**Background**

Truck builders need a fifth wheel top plate: the greased plate over a tractor's rear axles that carries the front of a semi-trailer and pulls it by its kingpin. Drivers couple and uncouple alone, in the dark and in all weathers. The maker builds heavy-vehicle coupling gear. Its brake can't bend steel tighter than an inside radius of 1.5 thicknesses. Assembly is by hand.

**Goals**

- Couple and lock by itself as the tractor reverses under the trailer, up to 60 mm off line.
- Release from the left side with a pull of at most 400 N, and stay released unaided until the trailer has left. The next coupling needs no resetting.
- Never release through vibration. The driver must see that it is locked.
- Fore and aft slack of a new kingpin at most 1.5 mm. At least 2.5 mm of wear can be taken up in a workshop without new parts.

**Constraints**

- 4,000 a year.
- Kingpin to SAE J700, 2 in: shoulder 73.0 mm; neck 50.8 mm, from 35 to 70 mm below the face with an R3 fillet at each end; bottom flange 71.4 mm; 84 mm long.
- The plate rocks on the tractor's two brackets, 712 mm between centres. Each is 96 mm wide, with a round top of 57.9 mm radius about a bore for a 31.75 mm pin.
- Vertical load 222 kN. Greatest pull 667 kN, with a factor of 1.5 on yield.
- At most 1,050 mm wide and 750 mm long with the release stowed, and 140 mm deep below the face.
- At most 130 kg.
- Mud, water, road salt and grease.

## Design

Heights count down from the plate's face. Distances ahead, behind and to the side count from the kingpin's axis.

**1. What the kingpin does to the plate**

Three loads matter. The trailer presses down with 222 kN, or 111 kN a bracket. It pulls back with up to 667 kN at the neck. In braking, the kingpin's shoulder pushes forward. The pull decides the mechanism, because the neck is straight for only 29 mm of its height.

**2. Holding the neck: a pivoting jaw, backed by a sliding lock**

- A flat bar slid across behind the neck is simplest. But a 25.4 mm radius on a flat, 29 mm high, gives a line contact of about 0.418 × √(667,000 × 206,000 / (29 × 25.4)) = 5,700 MPa. It would crush at once, and it needs a separate trigger.
- Two jaws closing from both sides would wrap the neck, but need two pivots, two wear settings and a lock that holds both.
- One jaw wraps the neck with a 51.2 mm mouth. Bearing falls to 667,000 / (50.8 × 28) = 470 MPa. The arriving kingpin turns the jaw shut, so it is its own trigger.

The jaw turns on a pin 65 mm to the right. A lock slides in from the left behind its rear leg. The lock's faces lie along its travel, so the pull can't push it out; it passes the load straight to a deep cross rib.

The jaw is 33 mm thick, with both edges of the mouth chamfered 2.5 mm to clear the neck's fillets. Its rear leg is 40.4 mm deep behind the neck. As a beam with a point load, the lock takes 667 × 65/93 = 466 kN at 28 mm from the kingpin's axis, the nearest that it can bear. That gives 466,000 × 28 / (33 × 40.4²/6) = 1,450 MPa. The jaw, 42CrMo4 at 46 HRC, yields at about 1,320 MPa. A deeper leg moves the lock and the rib back with it. At 40.4 mm the leg falls short, so it has to grow all the same; section 10 gives the depth.

**3. Staying open, then locking by itself**

A light spring turns the jaw open, up to 67°. A curved horn on the jaw, 150 mm from the pivot, then stands in the lock's way and holds it out. When the kingpin turns the jaw shut, the horn runs off and the lock's spring drives it home. The lock's nose has a 25° lead-in, which draws shut a jaw that lags through wear.

**4. Taking up wear from above**

The jaw's pivot is a 3 mm eccentric on its pin. Its split pin is first drawn from below. Lifted and turned one 45° notch at a time, the pin moves the pivot 5.1 mm forward in three steps. A fresh split pin then goes in, the only new part. The kingpin's seat follows by an estimated 3 mm. Shims would mean taking out the mechanism. The head also has a fifth notch, which adds almost nothing.

**5. A release under 400 N**

The lock spring gives 5.2 N/mm. It is compressed 42 mm when locked and 91 mm at full stroke: about 474 N. A handle straight on the lock would break the limit before friction. A lever pivoted behind the lock has arms of 370 and 155 mm, or 2.4:1, so the spring asks 198 N of the hand.

The lever has to cross the front rib. Keeping it straight would mean a deep notch in that rib; instead it drops 42 mm and passes underneath, its lowest point 121.8 mm below the face. Its bends have an inside radius of 16 mm, twice the thickness.

A short rod welded along the handle hooks on the handle's guide 98 mm out and holds the lock about 40 mm open. When the kingpin leaves, the horn pushes the lock further, which frees the hook. A flap falls in front of the same rod when the handle is in: it blocks the handle and shows the driver that the lock is home.

**6. The plate: deep ribs under a thin deck**

A plain 30 mm slab of this outline, about 0.44 m², weighs 103 kg before any rib, saddle or mechanism. A 15 mm deck with ribs down to 122 mm puts the steel where the pull runs. A weldment would put many seams in that path and warp before boring. I choose a casting in 42CrMo4, quenched and tempered to 28–32 HRC.

The throat is 75 mm wide for the 73 mm shoulder. It flares to about 222 mm at the ramp tips, so a kingpin 75 mm off line still enters. A groove 16 mm wide and 5 mm deep stores grease.

**7. Rocking on the brackets**

Steel on steel would need grease where nobody can reach. PA6 inserts, 4 mm thick, line the saddles and bear 111,000 / (96 × 100) = 11.6 MPa. Lips in the casting stop them creeping round. The bracket pins take the pull: 333,500 / (2 × 792) = 210 MPa in shear.

**8. Making 4,000 a year**

- Top plate: sand cast, then throat, bores, jaw lands and lock guide machined; painted. It needs 1.5° of draft and 2 mm of stock on most milled faces. No cutter reaches the wall behind the lock, so that stays as cast and is the machining datum.
- Jaw and lock: drop forged in 42CrMo4 with 5° draft, working faces milled, hardened.
- Jaw pin: turned, ground and notched, 42CrMo4.
- Springs: coiled spring steel.
- Lever: laser cut C45, bent, hardened, zinc plated.
- Cover under the lock: laser cut S235, tumbled, zinc plated.
- Shoulder bolt: turned from hexagon bar, 42CrMo4.
- Handle and catch rod: 12 mm S355 rod, the handle bent on a rod bender, welded, then plated.
- Indicator flap: investment cast steel, bore drilled.
- Inserts: injection moulded.
- Bracket pins: headed 42CrMo4, 38 HRC.
- Bought: index dowel, spring pin, clevis pin, washers, split pins.

**9. Assembly, plate upside down**

1. Before turning the plate over, press in the index dowel from the face. Lower the jaw into the channel and slide it to the centre.
2. Put in the jaw pin from the face, then its split pin. Hook on the jaw spring.
3. Set the lock spring, wired short, on its spigot. Slide the lock home over it, then cut and draw the wires.
4. Feed the welded handle through its guide and drive in the spring pin under it.
5. Lay the lever on the lock and over the handle's tip. Slide the cover under its tabs.
6. Fit the washer and shoulder bolt with threadlocker, to 108 N m. Add the handle's washer and split pin.
7. Hang the flap. Tape in the inserts.
8. On the tractor, push in the bracket pins, then fit the screws in the side lugs.

**10. Check against the brief**

- Self-locking: to be tested with a kingpin gauge. Entry 60 mm off line: met, 75 mm.
- Pull on the handle: 198 N from the spring, an estimated 260–340 N with friction; to be tested.
- Stays released, then resets: the hooked lock stands an estimated 39.4 mm out after play, where the jaw needs 37.7 mm; to be tested.
- No release by vibration, lock visible: the flap blocks the handle after 7.6 mm. It falls by its weight alone; to be tested with ice and dirt.
- Slack: 0.5 mm at the shoulder, 0.2 in the mouth, 0.3 at the lock and under 0.2 at the pin make at most 1.2 mm. Met as drawn; the as-cast wall needs gauging.
- Wear take-up: an estimated 3 mm, with no new part but a fresh split pin each time; to be tested. The brief allows no new parts, so that split pin is a miss: the jaw pin needs a reusable retainer, unless the buyer, still to be asked, lets it pass.
- Vertical load: 11.6 MPa on the inserts; the whole plate is to be tested.
- Pull with 1.5 on yield: **missed**. At 667 kN the jaw's leg passes its yield, 1,450 MPa against about 1,320, and first local yield is estimated near 450 kN. Taking up wear makes it worse: at the third step the jaw stands about 2.5° askew and bears on the lock with the end of its leg, some 50 mm from the kingpin's axis. The lock then takes 667 × 67/117 = 382 kN, the leg sees 382,000 × 50 / (33 × 40.4²/6) = 2,130 MPa, and first yield falls to about 450 × 1,450/2,130 = 306 kN. The casting also yields locally between throat and pin seat. The bracket pins reach an estimated 950 MPa in bending against about 1,100, and only if the brackets hold them stiffly up to the ears. Before release the jaw's leg must grow to about 40.4 × √(1.5 × 667 / 306) = 73 mm, with the jaw's swing and the release's travel worked out again, and the casting at the pin seat and the bracket pins must be strengthened to the same factor of 1.5. A pull test in the brackets, with the jaw pin at its third step, must then prove all three. The model has none of these changes yet: it still has the 40.4 mm leg, and the casting and bracket pins as they were before strengthening.
- Size: met, 948 × about 660 × 122 mm against 1,050 × 750 × 140. Mass: 118 kg as drawn against 130, but not shown for the strengthened plate: the deeper leg, casting and bracket pins may add 12 kg at most, and must be weighed up in the model before release.
- Fit on the brackets: met as drawn, with 712 mm between centres, 100 mm between the ears for 96, a 57.9 mm radius in the inserts and 32 mm bores for the 31.75 mm pins.
- Brake limit: met by the lever, 2.0 thicknesses. The handle's rod turns at 12 mm inside, 1.0 thickness: too tight for the brake, so it needs a rod bender.
- Salt and mud: to be tested.
- 4,000 a year: the processes suit it; not costed.

One more trade-off: there is no grease nipple. One hazard stays open: only the lug screws, fitted on the tractor, keep the bracket pins in, and a lost screw frees its pin. The screws aren't in the model yet; they must be specified with locknuts.

design.py (build123d, millimetres) builds the pieces and their assembly, and ends with product, the parts list, where each made piece names the folder of its shop programs. Its other words: bodies: what moves as one, the first standing still; joins: how the copies of a body hold; joints: a tree, each at 0 in the pose drawn; after: joints that move first; holds_by: the pair that keeps a setting, or hand, or load; stops: copies that meet at the end of a range; loops: pins that close a linkage; springs: their two ends; order: each copy with the way it comes from, and how far; show: about six seconds of the product at work; stands: false if it is held, hung or bolted down; mounted: what a wall, door or bench holds; set: formed after fitting; along: threaded on before the wire is fixed; part_of: the larger machine; carries: the load of its use; yearly: how many are made in a year; spec: the ratings, loads, sizes and flows of such a product; turn: leaves its place by turning.

FILE: design.py
"""Fifth wheel top plate: pivoting jaw, sliding lock, side handle. The kingpin stands on the z axis, the front is +y, and heights count from the plate's face."""
from functools import cache
from math import atan2, cos, degrees, hypot, radians, sin, tan

from build123d import *


# Kingpin faces, SAE J700: shoulder 73.0, neck 50.8 between 35 and 70 below the face with an R3 fillet at each end, 84 long
THROAT_R, THROAT_END, MOUTH_R = 37.5, 37, 25.6
MOUTH_CHAMFER = 2.5  # clears the neck's two fillets
JAW_Z, JAW_T = -51.5, 33  # middle and thickness of jaw and lock
SLOT_PLAY, LAND_PLAY, LAND_D = 3, 1, 56  # above and below them: to the cast slot, and to the two milled lands round the jaw pin
CAST_STOCK, THROAT_CUT_Y = 2, -120  # the throat is milled from here forward

# Face. A run starts on the centre line toward +x; a step is a length, or an arc (radius, angle).
OUTLINE = (285, [(930, -23.5), (90, -52), (590, -14.5), (380, -15), (170, -24), 53, (120, 10), 180])
RELIEF, RELIEF_DEPTH = (170, [(700, -6), (165, -84), (145, -65), 130]), 3
GROOVE, GROOVE_W, GROOVE_DEPTH = (231, [(1050, -10), (112, -80), 197, (88, -62)]), 16, 5
BRANCH_Y, BRANCH_X = 78, (249, 330)
WELL_X, WELL_Y, WELL, WELL_FLOOR, WELL_DEPTH = 357, 73, (77, 52), (64, 33), 55
RAMP = [(-206, 0, 60), (-300, -34, 200), (-353, -61, 10), (-362, -140)]  # y, z, radius
THROAT = [(THROAT_R, -150, 120), (121, -380)]
DRAINS, DRAIN_D = [(0, 231), (246, 180), (-246, 180), (266, -132), (-266, -132), (0, 153), (166, 175)], 8
EDGE_R, DRAFT = 5, 1.5
FLOOR_Z, FLOOR_HOLE_Y, FLOOR_HOLE_D, FLOOR_HOLE_T = -104, -167, 25, 7  # the bridge under the throat
OPENING_Y, SILL = -65, (11, 11)
LUG_Z, LUG_T, LUG_HOLE_X, LUG_HOLE_D = -47, 9, 454, 13.5  # takes the 1/2 in screw that keeps the bracket pin in once the plate is on the tractor
LUG = [(425, -35), (474, -23, 18), (474, 23, 18), (425, 35)]
LUG_RIB, LUG_RIB_Y = [(440, -50), (450, -40, 2), (457, -40, 6), (469, -46), (469, -50)], 17  # a rib along each edge

# Underside
DECK, WALL, BLOCK_Z, KEEL_Z = 15, 15, -66, -122
SKIRT = [(300, -30), (150, -30), (100, BLOCK_Z), (-100, BLOCK_Z), (-155, -50), (-212, -46), (-316, -84), (-380, -64)]  # y, z of its lower edge
KEEL_PLAN = [(110, 300), (110, 120), (290, 120), (290, -170), (140, -170), (140, -316)]
KEEL_SIDE = [(270, -26), (100, KEEL_Z), (-200, KEEL_Z), (-204, -100), (-214, -84), (-245, -77), (-320, -83)]
KEEL_FRONT = [(60, KEEL_Z), (292, -65)]
CHANNEL_X, CHANNEL_FRONT, CHANNEL_REAR = 287.5, 80, -92
CHANNEL = [(-CHANNEL_X, CHANNEL_FRONT), (-CHANNEL_X, CHANNEL_REAR), (-20, CHANNEL_REAR), (-20, -138), (202, -138), (CHANNEL_X, -76), (CHANNEL_X, CHANNEL_FRONT)]
TROUGH_R, WEB_Z = 54, -97
NOSE_RAMP = 20  # degrees; leads the lock's nose over the ring
CENTRE_BAY = [(-78, 102), (78, 102), (78, 300), (-78, 300)]
SIDE_BAY = [(92, 102), (270, 102), (300, 115), (321, 115), (321, 300), (92, 300)]
CORNER_BAY = [(336, 115), (450, 115), (450, 300), (336, 300)]
RAMP_BAY = [(TROUGH_R, -147), (122, -334), (450, -334), (450, -115), (300, -115)]
LEFT_RIB, RIGHT_RIB = [(270, -112), (TROUGH_R, -112)], [(270, -115), (210, -158), (58, -158)]
PAD_X = (-104, 112)
WEB = [(-100, 90), (-100, 40, 6), (0, 40), (0, -6), (102, -6, 32), (102, 90)]
HORN_WINDOW = (-80, 24)
LEVER_GAP = [(-284, -70), (-108, -70, 15), (-62, -125), (-284, -125)]  # x, z
GUIDE_RIBS, GUIDE_RIB_T = [(-300, -200, -12.8), (-215, -96, 28.2)], 18  # from x, to x, y of the face toward the lock
WAY_Y, WAY_Z = 31.2, -33  # the second is milled to guide the lock's arm with 1.2 of room
TABS, TAB_Y, TAB_T = [(-295, -262), (-82, -30)], (20, 42), 10  # the cover lies on these
SPIGOT_D, SPIGOT_L = (20, 16), 16  # for the lock spring
SPRING_TAB, EYE_R, EYE_T, EYE_D = (272, 64), 9, 8, 5
ROCK_Z, SADDLE_R, EAR_X, EAR_T, EAR_R, BRACKET_BORE = -88, 62, (296, 416), 20, 34, 32
LIP_R, LIP_PLAY = 59.5, 0.6  # a lip at each end of the saddle keeps the insert from creeping round
GUIDE_X, GUIDE_T, CHEEK_X, CHEEK_T = -328.5, 18, -356.8, 13.5
GUIDE = [(120, -10), (166, -120, 15), (204, -120, 15), (222, -10)]
CHEEK = [(136, -10), (140, -62, 12), (167, -62, 12), (169, -10)]
HOOK_Z, HOOK_LAND, HOOK_RECESS = -60, 1.5, (7, 15)  # the edge that the catch rod hooks on, and the recess above it
GUIDE_WINDOW = [(169, HOOK_Z), (169, -70), (173.4, -78), (173.4, -108), (187.4, -108), (187.4, -78), (192, -70), (192, HOOK_Z)]  # its lower half lets the handle's tip in
REST_Y, REST_Z, REST_D, REST_L, REST_WALL, REST_SLOT = 200.5, -89.3, 6, 40, 1.2, 0.72  # an ISO 8752 spring pin then shuts that half, and the handle rests on it
BOSS, BOSS_HOLE, BOSS_SPOT = (-174, -190), (16, 30), (22, 1)  # the lever's pivot; diameter and depth
BOSS_D, BOSS_Z = 40, -70

# Jaw pin
PIN = (67, 30)
HEAD_D, HEAD_T, SEAT_D, SEAT_Z = 62, 8, 65, -11
NOTCHES, NOTCH_STEP, NOTCH_D, INDEX_D, INDEX_RELIEF = 5, 45, 8.5, 8, 11
INDEX_L, INDEX_BORE, INDEX_DEPTH = 20, 7.97, 24  # a press fit in a blind hole
TICK_W, TICK_DEPTH, HEAD_TICK, FACE_TICK = 1.587, 0.5, (10, 26), (36, 50)
CLINCH_FACE_D, CLINCH_FACE_Z = 48, -98  # a faced boss for the clinch pin
UPPER_BORE, LOWER_BORE, JAW_BORE, PIN_PLAY, JAW_PLAY = 45, 31.5, 38, 0.1, 0.25
ECCENTRIC, ECCENTRIC_AT = 3, 225  # three steps clockwise move the pivot 5.1 forward, and the kingpin's seat 3
PIN_END, PIN_CHAMFER, CLINCH_Z, NECK_Z, NECK_R = -111, 2, -100.6, -67.5, 3  # the neck is a 45 degree cone that finds the jaw's bore

# Jaw and lock
FORGE_DRAFT, FORGE_R, STOCK, BACK_STOCK = 5, 3, 2.5, 3.9
PIVOT = (PIN[0] + ECCENTRIC * cos(radians(ECCENTRIC_AT)), PIN[1] + ECCENTRIC * sin(radians(ECCENTRIC_AT)))
HORN_R, HORN = 150, (119, 173)  # an arc about the pivot between these angles, which keeps the lock out while the jaw is open
JAW_SWING, HEEL = 67, (127.7, 19.2, 8)  # the heel stops on the front rib; at the last setting the jaw still opens 58 degrees, and the neck needs 55
MOUTH = [(0, 0), (-24, 8), (-110, 8)]
LOCK_FACE = -66
SEAT_X, SEAT_R, JAW_EYE = (30, -84), 10, (66, -76)
JAW_FRONT = [(3, 147, 7), (-30, 118, 30), (-32, 72, 18), (88, 65, 35), HEEL, (92, -40, 20), (66, -60, 8)]
JAW_REAR = [(40, LOCK_FACE - STOCK, 30), (-56, LOCK_FACE - STOCK, 7), (-69, -14, 8), (-66, 29)]  # its last corner flares the mouth, where the kingpin strikes
LOCK_REAR, LOCK_FRONT, LOCK_END, LOCK_TOP = -90, -14, -239.2, -16.5  # its tail runs 1.5 under the deck, so that the spring can't tip it
NOSE_PLAY, ARM_PLAY, LEAD_IN_X, LEAD_IN = 0.2, 0.8, -28, 25  # the lead-in draws a worn, lagging jaw shut at every setting of its pin
FORK = (LOCK_FACE - NOSE_PLAY, MOUTH[-1][1] - MOUTH_R + ARM_PLAY)  # nose and side arm hold the jaw's leg from both sides
NOSE = [(-12, LOCK_REAR - BACK_STOCK, 8), (-10, -77, 6), (-17, LOCK_FACE + STOCK, 6)]
LOCK_ARM = [(SEAT_X[1] + 3, LOCK_FACE + STOCK, 6), (SEAT_X[1] + 3, FORK[1] - STOCK, 6), (-56, FORK[1] - STOCK, 10), (-36.8, -10, 6), (-36.8, 11, 20), (-52, 30, 3), (-165, 30, 6), (-165, 14, 6), (-140, 14, 8), (-140, LOCK_FRONT, 8)]  # the horn runs up the ramp at its end
LOCK_SHOULDER, SPRING_SEAT, SPRING_Y, SPRING_Z, SPRING_BED = -101.8, -137.4, -49.5, -34, 18
CHEEK_Y, CHEEK_R, LEVER_PLAY = -35, 18, 0.8
FOOT, FOOT_R, FOOT_Z = (-76, 6), 16, -80.5  # the lock slides on the cover on this foot and its two cheeks
LOCK_SPRING = dict(wire=3.6, outer=30, active_coils=18, free_length=192, fitted_length=150)
JAW_SPRING = dict(wire=1.8, outer=16, active_coils=51, free_length=120)

# Lever, cover, shoulder bolt
LEVER_T, LEVER_W, LEVER_L, LEVER_LEAN, LEVER_Z = 7.94, 38, 375, 9, -79.8  # it swings from +9 to -9 degrees
HUMP, HUMP_DROP, HUMP_ANGLE, BEND_R = (260, 313), 42, 75, 16
COVER_T, COVER_Z, COVER_X, COVER_FRONT, COVER_NOTCH = 6.35, -87, (-285.5, -56), 38, (15, 34)  # the notch clears the bracket pin
COVER_TAIL = [(22, -24), (22, 50), (62, 135)]  # half, from its hole
PIVOT_HOLE, TIP_HOLE, LEVER_CORNER = 16.3, 14, 4
SHOULDER_D, SHOULDER_L, THREAD_D, THREAD_L, THREAD_PITCH, RELIEF_D, RELIEF_L, HEX, HEX_T, BOLT_CHAMFER = 15.875, 20.2, 12.7, 24, 25.4 / 20, 11, 3, 22.225, 10, 1.5  # 1/2-20 UNF

# Handle and indicator
ROD_D, ROD_R, ROD_Z = 12, 18, -80
GRIP = [(-470, 0), (-433, 118), (-398, 118), (-353, 12.5), (-405, 12.5)]  # x, and y from the rod
CRANK_Z, CRANK_X, TIP_END, ROD_CHAMFER, COTTER_Z, COTTER_D = -53, 46, -93, 0.5, -85.2, 4.8
CATCH_X, CATCH_L, CATCH_MITRE = -330, 92, 20  # with the handle out and lifted, the spring draws the mitred end up into the guide's recess
FLAP_PIN, FLAP_X, FLAP_T, FLAP_HUB, FLAP_BORE, FLAP_SWING = (154, -48), -337.6, 12, 11, 10.3, 69
FLAP = [(0, 9), (-4, -8), (19, -26, 4), (38, -26, 6), (38, -8, 6)]  # from its pin; it falls in front of the catch rod and keeps the handle in
FINGER, FINGER_L = [(14, -14), (14, -30), (34, -30), (34, -14)], 27  # this part stands out to be lifted, and rides on the catch rod

# Bracket pockets
INSERT_T, INSERT_L, INSERT_W, INSERT_ARC, TAPE = 4, 98, 105, 120, 0.1
BRACKET_PIN_D, BRACKET_PIN_L, BRACKET_HEAD, BRACKET_CHAMFER, BRACKET_PIN_X = 31.75, 147, (41, 16), 2, 424.8  # it still fills the inner ear when its head is 7 out, at the lug's screw

FACE = EAR_R - ROCK_Z  # above the floor
SLOT_TOP, SLOT_BOTTOM = JAW_Z + JAW_T / 2 + SLOT_PLAY, JAW_Z - JAW_T / 2 - SLOT_PLAY
LAND_TOP, LAND_BOTTOM = JAW_Z + JAW_T / 2 + LAND_PLAY, JAW_Z - JAW_T / 2 - LAND_PLAY
TIP = (BOSS[0] + LEVER_L * sin(radians(LEVER_LEAN)), BOSS[1] + LEVER_L * cos(radians(LEVER_LEAN)))
LOCK_STROKE = 2 * (CHEEK_Y - BOSS[1]) * tan(radians(LEVER_LEAN))
JAW_SPRING["fitted_length"] = hypot(SPRING_TAB[0] - JAW_EYE[0], SPRING_TAB[1] - JAW_EYE[1])
HOOK_X = GUIDE_X - GUIDE_T / 2 - (HOOK_Z + 10) * tan(radians(DRAFT))
LOW, HIGH = (Align.CENTER, Align.CENTER, Align.MIN), (Align.CENTER, Align.CENTER, Align.MAX)


def polar(centre, r, angle):
    return centre[0] + r * cos(radians(angle)), centre[1] + r * sin(radians(angle))


def flip(points):
    return [(-p[0], *p[1:]) for p in reversed(points)]


def shape(points, radius=0):
    """A polygon; a third number is the radius of that corner."""
    with BuildSketch() as sketch:
        with BuildLine():
            FilletPolyline(*[p[:2] for p in points], radius=[p[2] if len(p) > 2 else radius for p in points], close=True)
        make_face()
    return sketch.face()


def run(start, steps, closed=True):
    """Lines and arcs, each tangent to the last, mirrored about the centre line."""
    with BuildLine() as line:
        at, way = Vector(0, start), Vector(1, 0)
        for step in steps:
            edge = JernArc(at, way, *step) if isinstance(step, tuple) else Line(at, at + way * step)
            at, way = edge @ 1, edge % 1
        mirror(about=Plane.YZ)
        if closed:
            Line(at, (-at.X, at.Y))
    return line.wire()


def drafted(face, wide, narrow, draft=DRAFT):
    """A prism of this section at the height `wide`, that tapers toward the height `narrow`."""
    solid = Solid.extrude_taper(face if face.normal_at().Z > 0 else -face, (0, 0, abs(narrow - wide)), draft)
    return Pos(0, 0, wide) * (solid if solid.center().Z * (narrow - wide) > 0 else solid.mirror(Plane.XY))


def rounded(face, wide, narrow, draft, radius):
    """The same, rounded at its narrow end."""
    solid = drafted(face, wide, narrow, draft)
    return solid.fillet(radius, solid.faces().sort_by(Axis.Z)[-1 if narrow > wide else 0].edges())


def across(face, x0, x1):
    """A side view (y, z), carried from x0 to x1."""
    return Solid.extrude(Plane.YZ.offset(x0) * face, (x1 - x0, 0, 0))


def block(x, y, z):
    return Solid.make_box(x[1] - x[0], y[1] - y[0], z[1] - z[0], Plane((x[0], y[0], z[0])))


def under_face(drop=0):
    """All that lies below the face and the ramps."""
    return Pos(0, 0, -drop) * across(shape([(320, 0), *RAMP, (320, RAMP[-1][1])]), -500, 500)


def bay(points, corner=12):
    """The room between ribs and skirt, open downward."""
    with BuildSketch() as plan:
        add(Face(run(*OUTLINE)))
        offset(amount=-WALL)
        add(shape(points), mode=Mode.INTERSECT)
        for amount in (-corner, 2 * corner, (125 - DECK) * tan(radians(DRAFT)) - corner):
            offset(amount=amount)
    with BuildPart() as room:
        add(drafted(plan.face(), -125, -10))
        add(under_face(DECK), mode=Mode.INTERSECT)
        roof = [e for f in room.faces() if f.normal_at().Z > 0.5 for e in f.edges()]
        fillet([e for f in room.faces() if abs(f.normal_at().Z) < 0.1 for e in f.edges() if e in roof], EDGE_R)
    return room.part


def ear(side_view, x, thickness):
    return drafted(shape([(x + i * thickness / 2, j * 300) for i, j in ((-1, -1), (1, -1), (1, 1), (-1, 1))]), -10, -130) & across(side_view, x - thickness, x + thickness)


def rib(x, y, bottom):
    """Hangs from the deck, with a fillet at its root."""
    with BuildPart() as rib:
        add(drafted(shape([(x[0], y[0]), (x[1], y[0]), (x[1], y[1]), (x[0], y[1])], 5), -10, bottom))
        add(block((x[0] - 10, x[1] + 10), (y[0] - 10, y[1] + 10), (-DECK, -5)))
        fillet(rib.faces().filter_by(Plane.XY).sort_by(Axis.Z)[1].inner_wires()[0].edges(), 4)
    return rib.part


def throat_plan(grow=0):
    side = [(THROAT_R + grow, 0), *[(p[0] + grow, *p[1:]) for p in THROAT]]
    with BuildSketch() as plan:
        add(shape(side + flip(side)))
        Circle(THROAT_R + grow)
    return plan.face()


def channel():
    """The room of the mechanism between the cross ribs."""
    with BuildPart() as room:
        add(bay(CHANNEL, 7))
        add(rib(PAD_X, (-160, 110), SLOT_TOP), mode=Mode.SUBTRACT)  # pad over the jaw
        with BuildSketch(Plane.XY.offset(SLOT_BOTTOM)):  # web under the jaw
            add(shape(WEB))
        extrude(amount=WEB_Z - SLOT_BOTTOM, mode=Mode.SUBTRACT)
        with BuildSketch(Plane.XY.offset(SLOT_BOTTOM)):  # ring round the kingpin's flange, and the bridge behind it
            with Locations((0, -100)):
                SlotCenterToCenter(200, 2 * TROUGH_R, rotation=90)
        extrude(amount=WEB_Z - SLOT_BOTTOM, mode=Mode.SUBTRACT)
        add(across(shape([(-25, WEB_Z), (OPENING_Y, KEEL_Z), (OPENING_Y, -130), (-200, -130), (-200, WEB_Z)]), -TROUGH_R, TROUGH_R), mode=Mode.SUBTRACT)
        with BuildSketch(Plane.XZ.offset(-CHANNEL_REAR)):  # ramp on the ring
            with Locations((-THROAT_R, SLOT_BOTTOM)):
                Polygon((0, 0), (0, 1), (-20, 1), (-20, -20 * tan(radians(NOSE_RAMP))), align=None)
        extrude(amount=CHANNEL_REAR - WAY_Y)
        add(block((-300, -20), (CHANNEL_REAR - 5, LOCK_REAR - 0.1), (BOSS_Z, -10)), mode=Mode.SUBTRACT)  # no draft where the lock bears
        for x0, x1, y in GUIDE_RIBS:
            add(rib((x0, x1), (y, y + GUIDE_RIB_T), BLOCK_Z), mode=Mode.SUBTRACT)
        with Locations(Location((-CHANNEL_X - 2, SPRING_Y, SPRING_Z), (0, 90, 0))):
            Cone(SPIGOT_D[0] / 2, SPIGOT_D[1] / 2, SPIGOT_L + 2, align=LOW, mode=Mode.SUBTRACT)
        with BuildSketch(Plane.XY.offset(JAW_Z)):  # tab for the jaw spring
            with Locations((SPRING_TAB[0] - EYE_R, SPRING_TAB[1] - EYE_R)):
                RectangleRounded(45, 45, EYE_R, align=Align.MIN)
        extrude(amount=EYE_T / 2, both=True, mode=Mode.SUBTRACT)
        with BuildSketch(Plane.XZ.offset(10 - CHANNEL_FRONT)):  # window for the horn
            with Locations((sum(HORN_WINDOW) / 2, JAW_Z)):
                RectangleRounded(HORN_WINDOW[1] - HORN_WINDOW[0], JAW_T + 2 * SLOT_PLAY, EDGE_R)
        extrude(amount=-45)
    return room.part


def well():
    """One of the four deep pockets over the brackets, with its rounded mouth."""
    with BuildPart() as pad:
        Box(120, 100, WELL_DEPTH + 10, align=HIGH)
        with BuildSketch():
            RectangleRounded(*WELL, 10)
        with BuildSketch(Plane.XY.offset(-WELL_DEPTH)):
            with Locations((0, 6)):
                RectangleRounded(*WELL_FLOOR, 8)
        loft(ruled=True, mode=Mode.SUBTRACT)
        fillet(pad.faces().sort_by(Axis.Z)[-1].inner_wires()[0].edges() + pad.faces().filter_by(Plane.XY).sort_by(Axis.Z)[1].edges(), 4.5)
    return block((-55, 55), (-45, 45), (-WELL_DEPTH - 5, 5)) - pad.part


def grease_groove():
    with BuildSketch() as plan:
        add(Face(run(*GROOVE, closed=False).offset_2d(GROOVE_W / 2)))
        with Locations(*[(i * sum(BRANCH_X) / 2, j * BRANCH_Y) for i in (1, -1) for j in (1, -1)]):
            SlotCenterToCenter(BRANCH_X[1] - BRANCH_X[0], GROOVE_W)
        fillet([v for v in plan.vertices() if abs(abs(v.Y) - BRANCH_Y) < GROOVE_W / 2 + 1 and BRANCH_X[0] + 5 < abs(v.X) < BRANCH_X[1] - 5], 6)
    return rounded(plan.face(), 0, -GROOVE_DEPTH, 35, 7.5)

@cache
def plate_casting():
    with BuildPart() as depth:  # how far down ribs and skirt reach
        add(drafted(shape(KEEL_PLAN + flip(KEEL_PLAN)), 0, KEEL_Z - 5))
        add(across(shape([(270, 0), *KEEL_SIDE, (-320, 0)]), -500, 500), mode=Mode.INTERSECT)
        with BuildSketch(Plane.XZ):
            add(shape([*KEEL_FRONT, (KEEL_FRONT[1][0], 0), (-KEEL_FRONT[1][0], 0), *flip(KEEL_FRONT)]))
        extrude(amount=400, both=True, mode=Mode.INTERSECT)
        add(across(shape([(300, 5), *SKIRT, (-380, 5)]), -500, 500))
    with BuildPart() as side:  # the lug on the right
        with BuildSketch(Plane.XZ.offset(LUG_RIB_Y)):
            add(shape(LUG_RIB))
        extrude(amount=20)
        mirror(about=Plane.XZ)
        add(block((400, 500), (-50, 50), (LUG_Z - LUG_T, LUG_Z)))
        with BuildSketch():
            add(shape(LUG))
        extrude(amount=LUG_Z - LUG_T, mode=Mode.INTERSECT)
    with BuildPart() as throat:
        with BuildSketch(Plane.XY.offset(FLOOR_Z)):
            add(throat_plan())
        extrude(amount=5 - FLOOR_Z)
        fillet([e for e in throat.edges().group_by(Axis.Z)[0] if e.center().Y > THROAT[-1][1] + 1], 16)
        add(across(shape([(OPENING_Y + 1, FLOOR_Z - 1), (OPENING_Y + 1, FLOOR_Z + SILL[1]), (OPENING_Y - SILL[0] + 4, FLOOR_Z + SILL[1], 5), (OPENING_Y - SILL[0], FLOOR_Z - 1)]), -50, 50), mode=Mode.SUBTRACT)
        with BuildSketch(Plane.XY.offset(FLOOR_Z + 20)):  # dirt falls out under the kingpin
            add(shape([(THROAT_R, 0), (-THROAT_R, 0), (-THROAT_R, OPENING_Y, 18), (THROAT_R, OPENING_Y, 18)]))
            Circle(THROAT_R)
            with Locations((0, FLOOR_HOLE_Y)):
                Circle(FLOOR_HOLE_D / 2)
        extrude(amount=-50)
        with Locations((0, FLOOR_HOLE_Y, FLOOR_Z - FLOOR_HOLE_T)):  # the hole widens downward
            Cone(FLOOR_HOLE_D / 2 + 15, FLOOR_HOLE_D / 2, 15, align=HIGH)
        with BuildSketch(Plane.XY.offset(SLOT_TOP)):  # stock for milling
            add(shape([(-50, THROAT_CUT_Y), (50, THROAT_CUT_Y), (50, 50), (-50, 50)]))
            add(throat_plan(-CAST_STOCK), mode=Mode.SUBTRACT)
        extrude(amount=10 - SLOT_TOP, mode=Mode.SUBTRACT)
    with BuildPart() as plate:
        add(drafted(Face(run(*OUTLINE)), 0, KEEL_Z - 5))
        add(under_face(), mode=Mode.INTERSECT)
        fillet([e for e in plate.edges() if e.center().Z > KEEL_Z and abs(e.center().X) > 150 and e.bounding_box().size.Z < KEEL_Z * -0.6], EDGE_R)
        add(depth.part, mode=Mode.INTERSECT)
        with BuildSketch(*[Plane.YZ.offset(i * sum(EAR_X) / 2) for i in (1, -1)]):  # saddles for the brackets
            with Locations((0, ROCK_Z)):
                Circle(SADDLE_R)
                Trapezoid(INSERT_W + 2 * LIP_PLAY + 2, SADDLE_R + 1, 90 - DRAFT, align=(Align.CENTER, Align.MIN), mode=Mode.INTERSECT)
                Circle(LIP_R)
        extrude(amount=(EAR_X[1] - EAR_X[0]) / 2, both=True, mode=Mode.SUBTRACT)
        eye = shape([(-92, -20), (-92, BLOCK_Z + 1), (0, ROCK_Z - EAR_R / cos(radians(35)), EAR_R), (92, BLOCK_Z + 1), (92, -20)])
        add([ear(eye, i * x, EAR_T) for i in (1, -1) for x in EAR_X])
        add([side.part, side.part.mirror(Plane.YZ)])
        pair = [bay(SIDE_BAY), bay(CORNER_BAY)]
        add([bay(CENTRE_BAY), *pair, *[b.mirror(Plane.YZ) for b in pair], bay(RAMP_BAY[1:] + RIGHT_RIB), bay(flip(RAMP_BAY + LEFT_RIB))], mode=Mode.SUBTRACT)
        add(channel(), mode=Mode.SUBTRACT)
        add([block(x, TAB_Y, (COVER_Z - TAB_T, COVER_Z - 0.1)) for x in TABS])
        for d, root, top in ((LAND_D, SLOT_TOP, LAND_TOP - CAST_STOCK), (LAND_D, SLOT_BOTTOM, LAND_BOTTOM + CAST_STOCK), (CLINCH_FACE_D, WEB_Z, CLINCH_FACE_Z - CAST_STOCK)):
            add(drafted(Face(Wire.make_circle(d / 2, Plane(PIN))), root, top, 20))
        with BuildSketch(Plane.XZ.offset(-CHANNEL_REAR - 12)):  # lever and cover pass under the rear rib
            add(shape(LEVER_GAP))
        extrude(amount=50, mode=Mode.SUBTRACT)
        add([ear(shape(GUIDE), GUIDE_X, GUIDE_T), ear(shape(CHEEK), CHEEK_X, CHEEK_T)])
        add(across(shape(GUIDE_WINDOW, 3), GUIDE_X - 10, GUIDE_X + 10), mode=Mode.SUBTRACT)
        with BuildSketch(Plane.XZ.offset(-GUIDE_WINDOW[0][0])):
            with Locations((HOOK_X, HOOK_Z)):
                Polygon((-3, HOOK_LAND), (0, HOOK_LAND), HOOK_RECESS, (-3, HOOK_RECESS[1]), align=None)
        extrude(amount=GUIDE_WINDOW[0][0] - GUIDE_WINDOW[-1][0], mode=Mode.SUBTRACT)
        with Locations((*BOSS, BOSS_Z - CAST_STOCK)):
            Cone(BOSS_D / 2 - 3, BOSS_D / 2, CAST_STOCK - BOSS_Z - 10, align=LOW)
        add(throat.part, mode=Mode.SUBTRACT)
        add(rounded(Face(run(*RELIEF)), 1, -RELIEF_DEPTH, 10, 2), mode=Mode.SUBTRACT)
        add(grease_groove(), mode=Mode.SUBTRACT)
        with Locations(*[Location((i * WELL_X, j * WELL_Y), 90 - 90 * j) for i in (1, -1) for j in (1, -1)]):
            add(well(), mode=Mode.SUBTRACT)
    return plate.part


def make_top_plate():
    with BuildPart() as plate:
        add(plate_casting())
        with Locations((*PIN, 0)):
            Cylinder(SEAT_D / 2, -SEAT_Z, align=HIGH, mode=Mode.SUBTRACT)
            Cylinder(UPPER_BORE / 2, -JAW_Z, align=HIGH, mode=Mode.SUBTRACT)
            Cylinder(LOWER_BORE / 2, -PIN_END, align=HIGH, mode=Mode.SUBTRACT)
        with Locations((*PIN, JAW_Z)):
            Cylinder(LAND_D / 2, LAND_TOP - LAND_BOTTOM, mode=Mode.SUBTRACT)
        with BuildSketch():
            with Locations((0, THROAT_END)):
                SlotOverall(THROAT_END + THROAT_R - THROAT_CUT_Y, 2 * THROAT_R, rotation=90, align=(Align.MAX, Align.CENTER))
        extrude(amount=SLOT_TOP, mode=Mode.SUBTRACT)
        add(block(GUIDE_RIBS[1][:2], (GUIDE_RIBS[1][2], WAY_Y), (BLOCK_Z, WAY_Z)), mode=Mode.SUBTRACT)
        with Locations((*PIN, CLINCH_FACE_Z)):
            Cylinder(CLINCH_FACE_D / 2, 20, align=HIGH, mode=Mode.SUBTRACT)
        with Locations((*polar(PIN, HEAD_D / 2, NOTCH_STEP), 0)):
            Cylinder(INDEX_RELIEF / 2, -SEAT_Z, align=HIGH, mode=Mode.SUBTRACT)
            Cylinder(INDEX_BORE / 2, INDEX_DEPTH, align=HIGH, mode=Mode.SUBTRACT)
        with BuildSketch():  # mark for the first setting
            with Locations((PIN[0], PIN[1] - sum(FACE_TICK) / 2)):
                SlotCenterToCenter(FACE_TICK[1] - FACE_TICK[0], TICK_W, rotation=90)
        extrude(amount=-RELIEF_DEPTH - TICK_DEPTH, mode=Mode.SUBTRACT)
        with Locations(*DRAINS):
            Cylinder(DRAIN_D / 2, DECK + EDGE_R, align=HIGH, mode=Mode.SUBTRACT)
        with Locations(BOSS):
            for d, deep in (BOSS_SPOT, BOSS_HOLE, (THREAD_D, -BOSS_Z)):
                Cylinder(d / 2, deep, align=HIGH, mode=Mode.SUBTRACT)
        with Locations((*BOSS, BOSS_Z)):
            Cylinder(BOSS_D / 2, CAST_STOCK, align=HIGH, mode=Mode.SUBTRACT)
        with Locations((LUG_HOLE_X, 0, LUG_Z), (-LUG_HOLE_X, 0, LUG_Z)):
            Cylinder(LUG_HOLE_D / 2, 30, mode=Mode.SUBTRACT)
        with Locations((*SPRING_TAB, JAW_Z)):
            Cylinder(EYE_D / 2, EYE_T, mode=Mode.SUBTRACT)
        with Locations(*[Location((i * x, 0, ROCK_Z), (0, 90, 0)) for i in (1, -1) for x in EAR_X]):
            Cylinder(BRACKET_BORE / 2, EAR_T, mode=Mode.SUBTRACT)
        with Locations(Location(((GUIDE_X + CHEEK_X) / 2, *FLAP_PIN), (0, 90, 0))):
            Cylinder(FLAP_BORE / 2, 50, mode=Mode.SUBTRACT)
        with Locations(Location((GUIDE_X, REST_Y - REST_L / 2, REST_Z), (90, 0, 0))):
            Cylinder(REST_D / 2, 2 * REST_L, mode=Mode.SUBTRACT)
    return plate.part


def forged(face, height):
    """One half of a forging, from the parting to this height."""
    half = Solid.extrude(face, (0, 0, height))
    half = half.draft(half.faces().filter_by(Plane.XY, reverse=True), Plane.XY, FORGE_DRAFT if height > 0 else -FORGE_DRAFT)
    return half.fillet(FORGE_R, half.faces().sort_by(Axis.Z)[-1 if height > 0 else 0].edges())


def mouth(r):
    return Face(Wire.make_polygon(MOUTH, close=False).offset_2d(r))


def jaw_seat():
    """The cut that makes the flat on which the lock bears."""
    return shape([(-100, LOCK_FACE), (-100, LOCK_FACE - 30), (SEAT_X[0], LOCK_FACE - 30), (SEAT_X[0], LOCK_FACE, SEAT_R)])


def fork():
    return shape([(LEAD_IN_X, FORK[0]), (10, FORK[0] - (10 - LEAD_IN_X) * tan(radians(LEAD_IN))), (10, FORK[1]), (SEAT_X[1], FORK[1], SEAT_R), (SEAT_X[1], FORK[0], SEAT_R)])


@cache
def jaw_forging():
    with BuildSketch() as plan:
        tip, corner = (polar(PIVOT, HORN_R, a) for a in HORN)
        add(shape([tip, *JAW_FRONT, *JAW_REAR, corner]))
        with BuildLine():
            RadiusArc(corner, tip, HORN_R)
            Line(tip, corner)
        make_face()
        add(mouth(MOUTH_R - STOCK), mode=Mode.SUBTRACT)
        for amount in (-6, 12, -6):
            offset(amount=amount)
    with BuildPart() as jaw:
        add([forged(plan.face(), i * JAW_T / 2) for i in (1, -1)])
        with BuildSketch(mode=Mode.PRIVATE) as eye:
            SlotCenterPoint((JAW_EYE[0] - 8, JAW_EYE[1] + 10), JAW_EYE, 2 * EYE_R)
        add([forged(eye.face(), i * EYE_T / 2) for i in (1, -1)])
    return jaw.part


def make_jaw():
    with BuildPart() as jaw:
        add(jaw_forging())
        with BuildSketch():
            add(mouth(MOUTH_R))
            with Locations(PIVOT):
                Circle(JAW_BORE / 2)
            with Locations(JAW_EYE):
                Circle(EYE_D / 2)
            add(jaw_seat())
        extrude(amount=JAW_T, both=True, mode=Mode.SUBTRACT)
        add([drafted(mouth(MOUTH_R + MOUTH_CHAMFER), i * JAW_T / 2, i * (JAW_T / 2 - MOUTH_CHAMFER), 45) for i in (1, -1)], mode=Mode.SUBTRACT)
    return jaw.part


@cache
def lock_forging():
    lever_x = BOSS[0] + LOCK_STROKE / 2
    reach = (LEVER_W / 2 + LEVER_PLAY + CHEEK_R) / cos(radians(LEVER_LEAN))
    with BuildPart() as lock:
        plan = shape([(LOCK_END, LOCK_FRONT, 8), (LOCK_END, LOCK_REAR - BACK_STOCK, 14), *NOSE, *LOCK_ARM])
        add([forged(plan, i * JAW_T / 2) for i in (1, -1)])
        add(forged(shape([(LOCK_END, LOCK_FRONT), (LOCK_END, LOCK_REAR - BACK_STOCK, 14), (LOCK_SHOULDER, LOCK_REAR - BACK_STOCK), (LOCK_SHOULDER, LOCK_FRONT)], 8), LOCK_TOP - JAW_Z))
        for centre, r in (((lever_x - reach, CHEEK_Y), CHEEK_R), ((lever_x + reach, CHEEK_Y), CHEEK_R), (FOOT, FOOT_R)):  # the lever lies between the two cheeks
            root = LEVER_Z + LEVER_T + 5
            add(Pos(*centre, root - JAW_Z) * forged(Face(Wire.make_circle(r + 5 * tan(radians(FORGE_DRAFT)))), FOOT_Z - root))
        with BuildPart(mode=Mode.SUBTRACT) as bed:  # for the spring
            add(drafted(shape([(x, SPRING_Y + j * (SPRING_BED + 2)) for x, j in ((-260, -1), (SPRING_SEAT + 3.5, -1), (SPRING_SEAT + 3.5, 1), (-260, 1))]), 40, 1, FORGE_DRAFT))
            fillet(bed.edges().filter_by(Axis.X).group_by(Axis.Z)[0], 12)
            fillet([e for e in bed.faces().sort_by(Axis.X)[-1].edges() if e.center().Z < 39], FORGE_R)
    return lock.part


def make_lock():
    with BuildPart() as lock:
        add(lock_forging())
        with BuildSketch():
            with Locations((0, LOCK_REAR)):
                Rectangle(260, 20, align=Align.MAX)
            add(fork())
        extrude(amount=40, both=True, mode=Mode.SUBTRACT)
    return lock.part


def make_jaw_pin():
    upper, lower = (UPPER_BORE - PIN_PLAY) / 2, (LOWER_BORE - PIN_PLAY) / 2
    with BuildPart() as pin:
        with BuildSketch(Plane.XZ):
            add(shape([(0, PIN_END), (lower - PIN_CHAMFER, PIN_END), (lower, PIN_END + PIN_CHAMFER), (lower, NECK_Z, NECK_R), (upper, NECK_Z + upper - lower), (upper, LAND_TOP), (0, LAND_TOP)]))
        revolve(axis=Axis.Z)
        with Locations(polar((0, 0), ECCENTRIC, ECCENTRIC_AT)):
            Cylinder((JAW_BORE - JAW_PLAY) / 2, -PIN_END, align=HIGH, mode=Mode.INTERSECT)
        with Locations((0, 0, SEAT_Z)):
            Cylinder(HEAD_D / 2, HEAD_T, align=LOW)
            Cylinder(upper, SEAT_Z - LAND_TOP, align=HIGH)
        with PolarLocations(HEAD_D / 2, NOTCHES, NOTCH_STEP, NOTCHES * NOTCH_STEP):
            Cylinder(NOTCH_D / 2, 30, mode=Mode.SUBTRACT)
        with BuildSketch():  # shows the setting
            with Locations((0, -sum(HEAD_TICK) / 2)):
                SlotCenterToCenter(HEAD_TICK[1] - HEAD_TICK[0], TICK_W, rotation=90)
        extrude(amount=SEAT_Z + HEAD_T - TICK_DEPTH, mode=Mode.SUBTRACT)
        with Locations(Location((0, 0, CLINCH_Z), (90, 0, 0))):
            Cylinder(COTTER_D / 2, LOWER_BORE, mode=Mode.SUBTRACT)
    return pin.part


def coils(sizes, hook=0):
    with BuildPart() as tube:
        with Locations((0, 0, hook)):
            Cylinder(sizes["outer"] / 2, sizes["fitted_length"] - 2 * hook, align=LOW)
        Hole(sizes["outer"] / 2 - sizes["wire"])
    return tube.part


def make_lock_spring():
    return coils(LOCK_SPRING)


def make_jaw_spring():
    r = (JAW_SPRING["outer"] - JAW_SPRING["wire"]) / 2
    with BuildPart() as spring:
        add(coils(JAW_SPRING, EYE_R + 1))
        with Locations((0, 0, r), (0, 0, JAW_SPRING["fitted_length"] - r)):
            Torus(r, JAW_SPRING["wire"] / 2, rotation=(90, 0, 0))
        Box(4 * r, 4 * r, JAW_SPRING["fitted_length"], align=LOW, mode=Mode.INTERSECT)
    return spring.part


def make_lever_bar():
    slope, z = HUMP_DROP / tan(radians(HUMP_ANGLE)), LEVER_T / 2
    with BuildPart() as lever:
        with BuildLine(Plane.XZ) as middle:
            FilletPolyline((-LEVER_W / 2, z), (HUMP[0] - slope, z), (HUMP[0], z - HUMP_DROP), (HUMP[1], z - HUMP_DROP), (HUMP[1] + slope, z), (LEVER_L + LEVER_W / 2, z), radius=BEND_R + z)
        with BuildSketch(Plane.YZ.offset(-LEVER_W / 2)):
            Rectangle(LEVER_W, LEVER_T, align=(Align.CENTER, Align.MIN))
        sweep(path=middle.line)
        ends = lever.edges().filter_by(Axis.Z).group_by(Axis.X)
        fillet(ends[0] + ends[-1], LEVER_CORNER)
        Hole(PIVOT_HOLE / 2)
        with Locations((LEVER_L, 0)):
            Hole(TIP_HOLE / 2)
    return lever.part


def make_cover_plate():
    left, right = (x - BOSS[0] for x in COVER_X)
    rear, front = COVER_TAIL[-1][1], COVER_FRONT - BOSS[1]
    notch = [(left + i * COVER_NOTCH[0], j * COVER_NOTCH[1] / 2 - BOSS[1]) for i, j in ((0, 1), (1, 1), (1, -1), (0, -1))]
    with BuildPart() as cover:
        with BuildSketch():
            add(shape([*COVER_TAIL, (right, rear), (right, front), (left, front), *notch, (left, rear), *flip(COVER_TAIL)], LEVER_CORNER))
            Circle(PIVOT_HOLE / 2, mode=Mode.SUBTRACT)
        extrude(amount=COVER_T)
    return cover.part


def make_shoulder_bolt():
    with BuildPart() as bolt:
        with BuildSketch():
            RegularPolygon(HEX / 2, 6, major_radius=False)
        extrude(amount=-HEX_T)
        Cylinder(SHOULDER_D / 2, SHOULDER_L, align=LOW)
        Cylinder(RELIEF_D / 2, SHOULDER_L + RELIEF_L, align=LOW)
        with Locations((0, 0, SHOULDER_L + RELIEF_L)):
            Cylinder(THREAD_D / 2, THREAD_L - RELIEF_L, align=LOW)
        chamfer(bolt.edges().sort_by(Axis.Z)[-1], BOLT_CHAMFER)
    return bolt.part

# Corners of the handle's centre line, from its tip in the lever to the end of the grip
HANDLE = [(0, 0, TIP_END), (0, 0, CRANK_Z), (-CRANK_X, 0, CRANK_Z), (-CRANK_X - CRANK_Z + ROD_Z, 0, ROD_Z), *[(x - TIP[0], y, ROD_Z) for x, y in GRIP]]


def make_handle():
    with BuildPart() as handle:
        with BuildLine() as middle:
            FilletPolyline(*HANDLE, radius=ROD_R)
        with BuildSketch(Plane.XY.offset(TIP_END)):
            Circle(ROD_D / 2)
        sweep(path=middle.line)
        chamfer([f.edge() for f in handle.faces().filter_by(GeomType.PLANE)], ROD_CHAMFER)
        with Locations(Location((0, 0, COTTER_Z), (90, 0, 0))):
            Cylinder(COTTER_D / 2, 20, mode=Mode.SUBTRACT)
    return handle.part


def make_catch_rod():
    with BuildPart() as rod:
        Cylinder(ROD_D / 2, CATCH_L + ROD_D, align=LOW)
        split(bisect_by=Plane((0, 0, CATCH_L), z_dir=(tan(radians(CATCH_MITRE)), 0, 1)), keep=Keep.BOTTOM)
    return rod.part


def indicator_casting():
    with BuildPart() as flap:
        with BuildSketch():
            add(shape(FLAP))
            Circle(FLAP_HUB)
        extrude(amount=-FLAP_T)
        with BuildSketch():
            add(shape(FLAP))
            add(shape(FINGER, 3), mode=Mode.INTERSECT)
        extrude(amount=-FINGER_L)
    return flap.part


def make_lock_indicator():
    with BuildPart() as flap:
        add(indicator_casting())
        Hole(FLAP_BORE / 2)
    return flap.part


def make_pocket_insert():
    r, x = SADDLE_R - TAPE, INSERT_L / 2
    with BuildPart() as insert:
        with BuildSketch(Plane.XZ.rotated((-INSERT_ARC / 2, 0, 0))):
            Polygon((x, r), (-x, r), (0.5 - x, r - INSERT_T), (x - 0.5, r - INSERT_T), align=None)
        revolve(axis=Axis.X, revolution_arc=INSERT_ARC)
        Box(2 * INSERT_L, INSERT_W, 3 * r, mode=Mode.INTERSECT)
    return insert.part


def make_bracket_pin():
    with BuildPart() as pin:
        Cylinder(BRACKET_HEAD[0] / 2, BRACKET_HEAD[1], align=LOW)
        Cylinder(BRACKET_PIN_D / 2, BRACKET_PIN_L, align=HIGH)
        rims = pin.edges().filter_by(GeomType.CIRCLE).sort_by(Axis.Z)
        chamfer([rims[0], rims[-1]], BRACKET_CHAMFER)
    return pin.part


def make_washer(bore, outside, thickness):
    with BuildPart() as washer:
        Cylinder(outside / 2, thickness, align=LOW)
        Hole(bore / 2)
    return washer.part


def make_index_pin():
    with BuildPart() as pin:
        Cylinder(INDEX_D / 2, INDEX_L, align=LOW)
        chamfer(pin.edges().filter_by(GeomType.CIRCLE), 0.8)
    return pin.part


def make_rest_pin():
    with BuildPart() as pin:
        Cylinder(REST_D / 2, REST_L, align=HIGH)
        chamfer(pin.edges().filter_by(GeomType.CIRCLE), REST_WALL / 2)
        Cylinder(REST_D / 2 - REST_WALL, REST_L, align=HIGH, mode=Mode.SUBTRACT)
        with Locations((0, REST_D / 2)):
            Box(REST_SLOT, REST_D, REST_L, align=HIGH, mode=Mode.SUBTRACT)
    return pin.part


def make_indicator_pin():
    with BuildPart() as pin:  # ISO 2341 B 10 x 50
        Cylinder(9, 4, align=LOW)
        Cylinder(5, 50, align=HIGH)
        rims = pin.edges().filter_by(GeomType.CIRCLE).sort_by(Axis.Z)
        chamfer([rims[0], rims[-1]], 1)
        with Locations(Location((0, 0, -45.5), (90, 0, 0))):
            Cylinder(1.6, 20, mode=Mode.SUBTRACT)
    return pin.part


def make_cotter(d, length, pin):
    """A split pin of half-round wire along y, its legs opened behind a pin on the z axis."""
    r, y = 0.46 * d, pin / 2 + 0.1 * d
    strand = [polar((0.03, y), length - 2 * y, 50), (0.03, y), (0.03, -y), (1.1 * r, -y - 1.1 * r), (1.1 * r, -y - 3.3 * r)]
    with BuildPart() as cotter:
        with BuildLine() as wire:
            FilletPolyline(*strand, *flip(strand), radius=[k * r for k in (1.2, 1.2, 1, 1, 1, 1, 1.2, 1.2)])
        with BuildSketch(Plane(wire.line @ 0, x_dir=(0, 0, 1), z_dir=wire.line % 0)):
            Circle(r)
            split(bisect_by=Plane.XZ, keep=Keep.TOP)
        sweep(path=wire.line)
    return cotter.part


def at(*point):
    return [point[0], point[1], point[2] + FACE]


def place(*point, turn=(0, 0, 0)):
    return Location(at(*point), turn)


SPRING_ANGLE = degrees(atan2(SPRING_TAB[1] - JAW_EYE[1], SPRING_TAB[0] - JAW_EYE[0]))
FLAP_PIN_X = CHEEK_X - CHEEK_T / 2

if __name__ == "__main__":
    insert, bracket_pin = make_pocket_insert(), make_bracket_pin()
    assembly = Compound(children=[
        place(0, 0, 0) * make_top_plate(),  # Top plate-1
        place(0, 0, JAW_Z) * make_jaw(),  # Jaw-1
        place(*PIN, 0) * make_jaw_pin(),  # Jaw pin-1
        place(*polar(PIN, HEAD_D / 2, NOTCH_STEP), -RELIEF_DEPTH - INDEX_L) * make_index_pin(),  # Index pin-1
        place(*PIN, CLINCH_Z) * make_cotter(COTTER_D, 44.45, LOWER_BORE),  # Clinch pin-1
        place(*JAW_EYE, JAW_Z, turn=(-90, 90 - SPRING_ANGLE, 90)) * make_jaw_spring(),  # Jaw spring-1
        place(0, 0, JAW_Z) * make_lock(),  # Lock-1
        place(-CHANNEL_X, SPRING_Y, SPRING_Z, turn=(0, 90, 0)) * make_lock_spring(),  # Lock spring-1
        place(*BOSS, LEVER_Z, turn=(0, 0, 90 - LEVER_LEAN)) * make_lever_bar(),  # Lever bar-1
        place(*BOSS, COVER_Z) * make_cover_plate(),  # Cover plate-1
        place(*BOSS, BOSS_Z - SHOULDER_L) * make_washer(17, 30, 3),  # Pivot washer-1
        place(*BOSS, BOSS_Z - SHOULDER_L) * make_shoulder_bolt(),  # Shoulder bolt-1
        place(*TIP, 0) * make_handle(),  # Handle-1
        place(CATCH_X, TIP[1], ROD_Z + ROD_D, turn=(0, 90, 0)) * make_catch_rod(),  # Catch rod-1
        place(GUIDE_X, REST_Y, REST_Z, turn=(-90, 0, 0)) * make_rest_pin(),  # Rest pin-1
        place(*TIP, COTTER_Z + COTTER_D / 2) * make_washer(13, 24, 2.5),  # Handle washer-1
        place(*TIP, COTTER_Z) * make_cotter(COTTER_D, 31.75, ROD_D),  # Handle cotter-1
        place(FLAP_X, *FLAP_PIN, turn=(90, 90, 0)) * make_lock_indicator(),  # Lock indicator-1
        place(FLAP_PIN_X, *FLAP_PIN, turn=(0, -90, 0)) * make_indicator_pin(),  # Indicator pin-1
        place(FLAP_PIN_X + 45.5, *FLAP_PIN, turn=(0, -90, 0)) * make_cotter(3.2, 19.05, 10),  # Indicator cotter-1
        *[place(i * sum(EAR_X) / 2, 0, ROCK_Z) * insert for i in (-1, 1)],  # Pocket insert
        *[place(i * BRACKET_PIN_X, 0, ROCK_Z, turn=(0, i * 90, 0)) * bracket_pin for i in (-1, 1)],  # Bracket pin
    ])

X, Z = [1, 0, 0], [0, 0, 1]
DOWN, LEFT = [0, 0, -1], [-1, 0, 0]
SWING, ON_HORN = 2 * LEVER_LEAN, 17.2  # the lever at its stop, and with the lock resting on the open jaw's horn
product = {
    "name": "Fifth wheel top plate", "yearly": 4000, "part_of": "truck tractor", "stands": False,
    "mounted": ["Pocket insert-1", "Pocket insert-2", "Bracket pin-1", "Bracket pin-2"],  # the plate rocks about these on the tractor's two brackets, and the lug screws that keep the pins in go on with those
    "pieces": {
        "Top plate": {"folder": "top_plate", "material": "alloy steel 42CrMo4", "finish": "#9c9c9c paint", "threads": [{"male": False, "d": THREAD_D, "pitch": THREAD_PITCH, "from": [*BOSS, BOSS_Z], "to": [*BOSS, BOSS_Z + 30]}]},  # the casting grade, quenched and tempered to 28-32 HRC before it is machined
        "Jaw": {"folder": "jaw", "material": "alloy steel 42CrMo4", "finish": "grey steel"},
        "Jaw pin": {"folder": "jaw_pin", "material": "alloy steel 42CrMo4", "finish": "zinc steel"},
        "Jaw spring": {"folder": "jaw_spring", "material": "spring steel", "finish": "zinc steel"},
        "Lock": {"folder": "lock", "material": "alloy steel 42CrMo4", "finish": "grey steel"},
        "Lock spring": {"folder": "lock_spring", "material": "spring steel", "finish": "zinc steel"},
        "Lever bar": {"folder": "lever_bar", "material": "steel C45", "finish": "zinc steel"},
        "Cover plate": {"folder": "cover_plate", "material": "mild steel S235", "finish": "zinc steel"},
        "Shoulder bolt": {"folder": "shoulder_bolt", "material": "alloy steel 42CrMo4", "finish": "zinc steel", "threads": [{"male": True, "d": THREAD_D, "pitch": THREAD_PITCH, "from": [0, 0, SHOULDER_L + RELIEF_L], "to": [0, 0, SHOULDER_L + THREAD_L]}]},
        "Handle": {"folder": "handle", "material": "structural steel S355", "finish": "zinc steel"},
        "Catch rod": {"folder": "catch_rod", "material": "structural steel S355", "finish": "zinc steel"},
        "Lock indicator": {"folder": "lock_indicator", "material": "cast steel", "finish": "zinc steel"},
        "Pocket insert": {"folder": "pocket_insert", "material": "PA6", "finish": "black plastic"},
        "Bracket pin": {"folder": "bracket_pin", "material": "alloy steel 42CrMo4", "finish": "zinc steel"},
        "Index pin": {"bought": "ISO2338 8x20"},
        "Rest pin": {"bought": "slotted spring pin ISO 8752 6 x 40, heavy duty, 26.04 kN", "material": "spring steel", "finish": "oiled spring steel", "grams": 5.3},
        "Pivot washer": {"bought": "ISO7089 M16"},
        "Handle washer": {"bought": "ISO7089 M12"},
        "Indicator pin": {"bought": "clevis pin ISO2341 B 10 x 50, 3.2 mm cross hole, zinc-plated", "material": "free-cutting steel", "finish": "zinc steel", "grams": 38},
        "Clinch pin": {"bought": "split pin 3/16 x 1-3/4 in, zinc-plated steel", "material": "mild steel", "finish": "zinc steel", "grams": 7, "set": True},
        "Handle cotter": {"bought": "split pin 3/16 x 1-1/4 in, zinc-plated steel", "material": "mild steel", "finish": "zinc steel", "grams": 5, "set": True},
        "Indicator cotter": {"bought": "split pin 1/8 x 3/4 in, zinc-plated steel", "material": "mild steel", "finish": "zinc steel", "grams": 1.4, "set": True}},
    "bodies": {"frame": ["Top plate-1"], "jaw": ["Jaw-1"], "lock": ["Lock-1"], "lever": ["Lever bar-1"], "indicator": ["Lock indicator-1"],
               "handle": ["Handle-1", "Catch rod-1", "Handle washer-1", "Handle cotter-1"]},
    "joins": [["Catch rod-1", "Handle-1", "weld"],  # MIG, both sides
              ["Index pin-1", "Top plate-1", "press"], ["Rest pin-1", "Top plate-1", "press"],
              ["Shoulder bolt-1", "Top plate-1", "glue"],  # threadlocker, and 108 N m on the shoulder
              *[[f"Pocket insert-{n}", "Top plate-1", "glue"] for n in (1, 2)]],  # double-sided tape, until the brackets press them home between the lips
    "joints": [
        {"name": "indicator", "type": "hinge", "on": "frame", "moves": "indicator", "at": at(FLAP_X, *FLAP_PIN), "axis": X, "range": [0, FLAP_SWING], "holds_by": "hand"},
        {"name": "lever", "type": "hinge", "on": "frame", "moves": "lever", "at": at(*BOSS, LEVER_Z), "axis": Z, "range": [0, SWING], "after": {"indicator": FLAP_SWING}},  # with the jaw open it comes back only to ON_HORN
        {"name": "handle", "type": "hinge", "on": "lever", "moves": "handle", "at": at(*TIP, LEVER_Z), "axis": Z},  # 98 out it also lifts 7 degrees and hooks on the guide, until the horn takes the lock and lets it drop
        {"name": "lock", "type": "slide", "on": "frame", "moves": "lock", "at": at(SPRING_SEAT, SPRING_Y, JAW_Z), "axis": LEFT, "range": [0, LOCK_STROKE]},
        {"name": "jaw", "type": "hinge", "on": "frame", "moves": "jaw", "at": at(*PIVOT, JAW_Z), "axis": Z, "range": [0, JAW_SWING], "holds_by": ["Lock-1", "Jaw-1"], "after": {"indicator": FLAP_SWING, "lever": SWING}}],  # the kingpin turns it and the lock keeps it shut; its pin, at the first setting here, lifts 8 and turns by notches to take up slack
    "loops": [{"between": ["handle", "frame"], "type": "slot", "at": at(GUIDE_X, TIP[1], ROD_Z), "axis": Z, "along": X},
              {"between": ["lever", "lock"], "type": "slot", "at": at(BOSS[0] + LOCK_STROKE / 2, CHEEK_Y, LEVER_Z + LEVER_T / 2), "axis": Z, "along": [*polar((0, 0), 1, 90 - LEVER_LEAN), 0]}],
    "stops": [{"joint": "jaw", "at": JAW_SWING, "between": ["Jaw-1", "Top plate-1"]}, {"joint": "indicator", "at": 0, "between": ["Lock indicator-1", "Handle-1"]},
              {"joint": "indicator", "at": FLAP_SWING, "between": ["Lock indicator-1", "Top plate-1"]},
              {"joint": "lever", "at": 0, "between": ["Lock-1", "Top plate-1"]}, {"joint": "lever", "at": SWING, "between": ["Lock-1", "Top plate-1"]}],
    "springs": [{"copy": "Lock spring-1", "from": ["frame", at(-CHANNEL_X, SPRING_Y, SPRING_Z)], "to": ["lock", at(-CHANNEL_X + LOCK_SPRING["fitted_length"], SPRING_Y, SPRING_Z)]},
                {"copy": "Jaw spring-1", "from": ["jaw", at(*JAW_EYE, JAW_Z)], "to": ["frame", at(*SPRING_TAB, JAW_Z)]}],
    "order": [
        {"group": "pull", "steps": [{"put": ["Handle-1"]}, {"put": ["Catch rod-1"], "from": Z, "travel": 30}]},
        {"put": ["Top plate-1"]},
        {"put": ["Index pin-1"], "from": Z, "travel": 30},
        {"put": ["Jaw-1"], "turn": {"at": at(78, 29, JAW_Z), "axis": Z, "angle": 114}, "path": [[64, 0, 0], [0, 0, -110]]},
        {"put": ["Jaw pin-1"], "from": Z, "travel": 120},
        {"put": ["Clinch pin-1"], "from": [0, -1, 0], "travel": 50},
        {"put": ["Jaw spring-1"], "from": DOWN, "travel": 90},  # hooked in one end at a time, with the jaw open
        {"put": ["Lock spring-1"], "path": [[SPIGOT_L + 1, 0, 0], [0, 0, -120]]},
        {"put": ["Lock-1"], "path": [[-49, 0, 0], [0, 0, -120]]},  # over its spring, which is wired short on the spigot; the wires are cut and drawn behind the lock once that is home
        {"put": ["@pull"], "path": [[0, 0, -14], [-400, 0, 0]]},
        {"put": ["Rest pin-1"], "from": [0, 1, 0], "travel": 60},
        {"put": ["Lever bar-1"], "from": DOWN, "travel": 70},
        {"put": ["Cover plate-1"], "path": [[0, -20, 0], [0, 0, -60]]},
        {"put": ["Pivot washer-1"], "from": DOWN, "travel": 50},
        {"put": ["Shoulder bolt-1"], "from": DOWN, "travel": 60},
        {"put": ["Handle washer-1"], "from": DOWN, "travel": 40},
        {"put": ["Handle cotter-1"], "from": [0, -1, 0], "travel": 30},
        {"put": ["Lock indicator-1"], "from": [0, 1, 0], "travel": 120},
        {"put": ["Indicator pin-1"], "from": LEFT, "travel": 110},
        {"put": ["Indicator cotter-1"], "from": [0, -1, 0], "travel": 18},
        {"put": ["Pocket insert-1", "Pocket insert-2"], "from": DOWN, "travel": 100},
        {"put": ["Bracket pin-1"], "from": LEFT, "travel": 200},
        {"put": ["Bracket pin-2"], "from": X, "travel": 200}],
    "show": [{"move": {"indicator": FLAP_SWING}, "seconds": 0.5}, {"move": {"lever": SWING}, "seconds": 1.2}, {"move": {"jaw": JAW_SWING}, "seconds": 1.3},
             {"move": {"lever": ON_HORN}, "seconds": 0.6}, {"move": {"jaw": 0}, "seconds": 1.3}, {"move": {"lever": 0}, "seconds": 0.5}, {"move": {"indicator": 0}, "seconds": 0.5}],
    "carries": [{"on": ["Top plate-1"], "newtons": 222000}],
    "spec": {"size": [948, 660, FACE], "grams": 118000,
             "work": [{"drive": "lever", "by": "arm", "out": "lock", "travel": 49}],
             "loads": [{"on": "Jaw-1", "newtons": 667000, "way": [0, -1, 0], "at": at(0, -MOUTH_R, JAW_Z)},
                       {"on": "Handle-1", "newtons": 400, "way": LEFT}]},
}
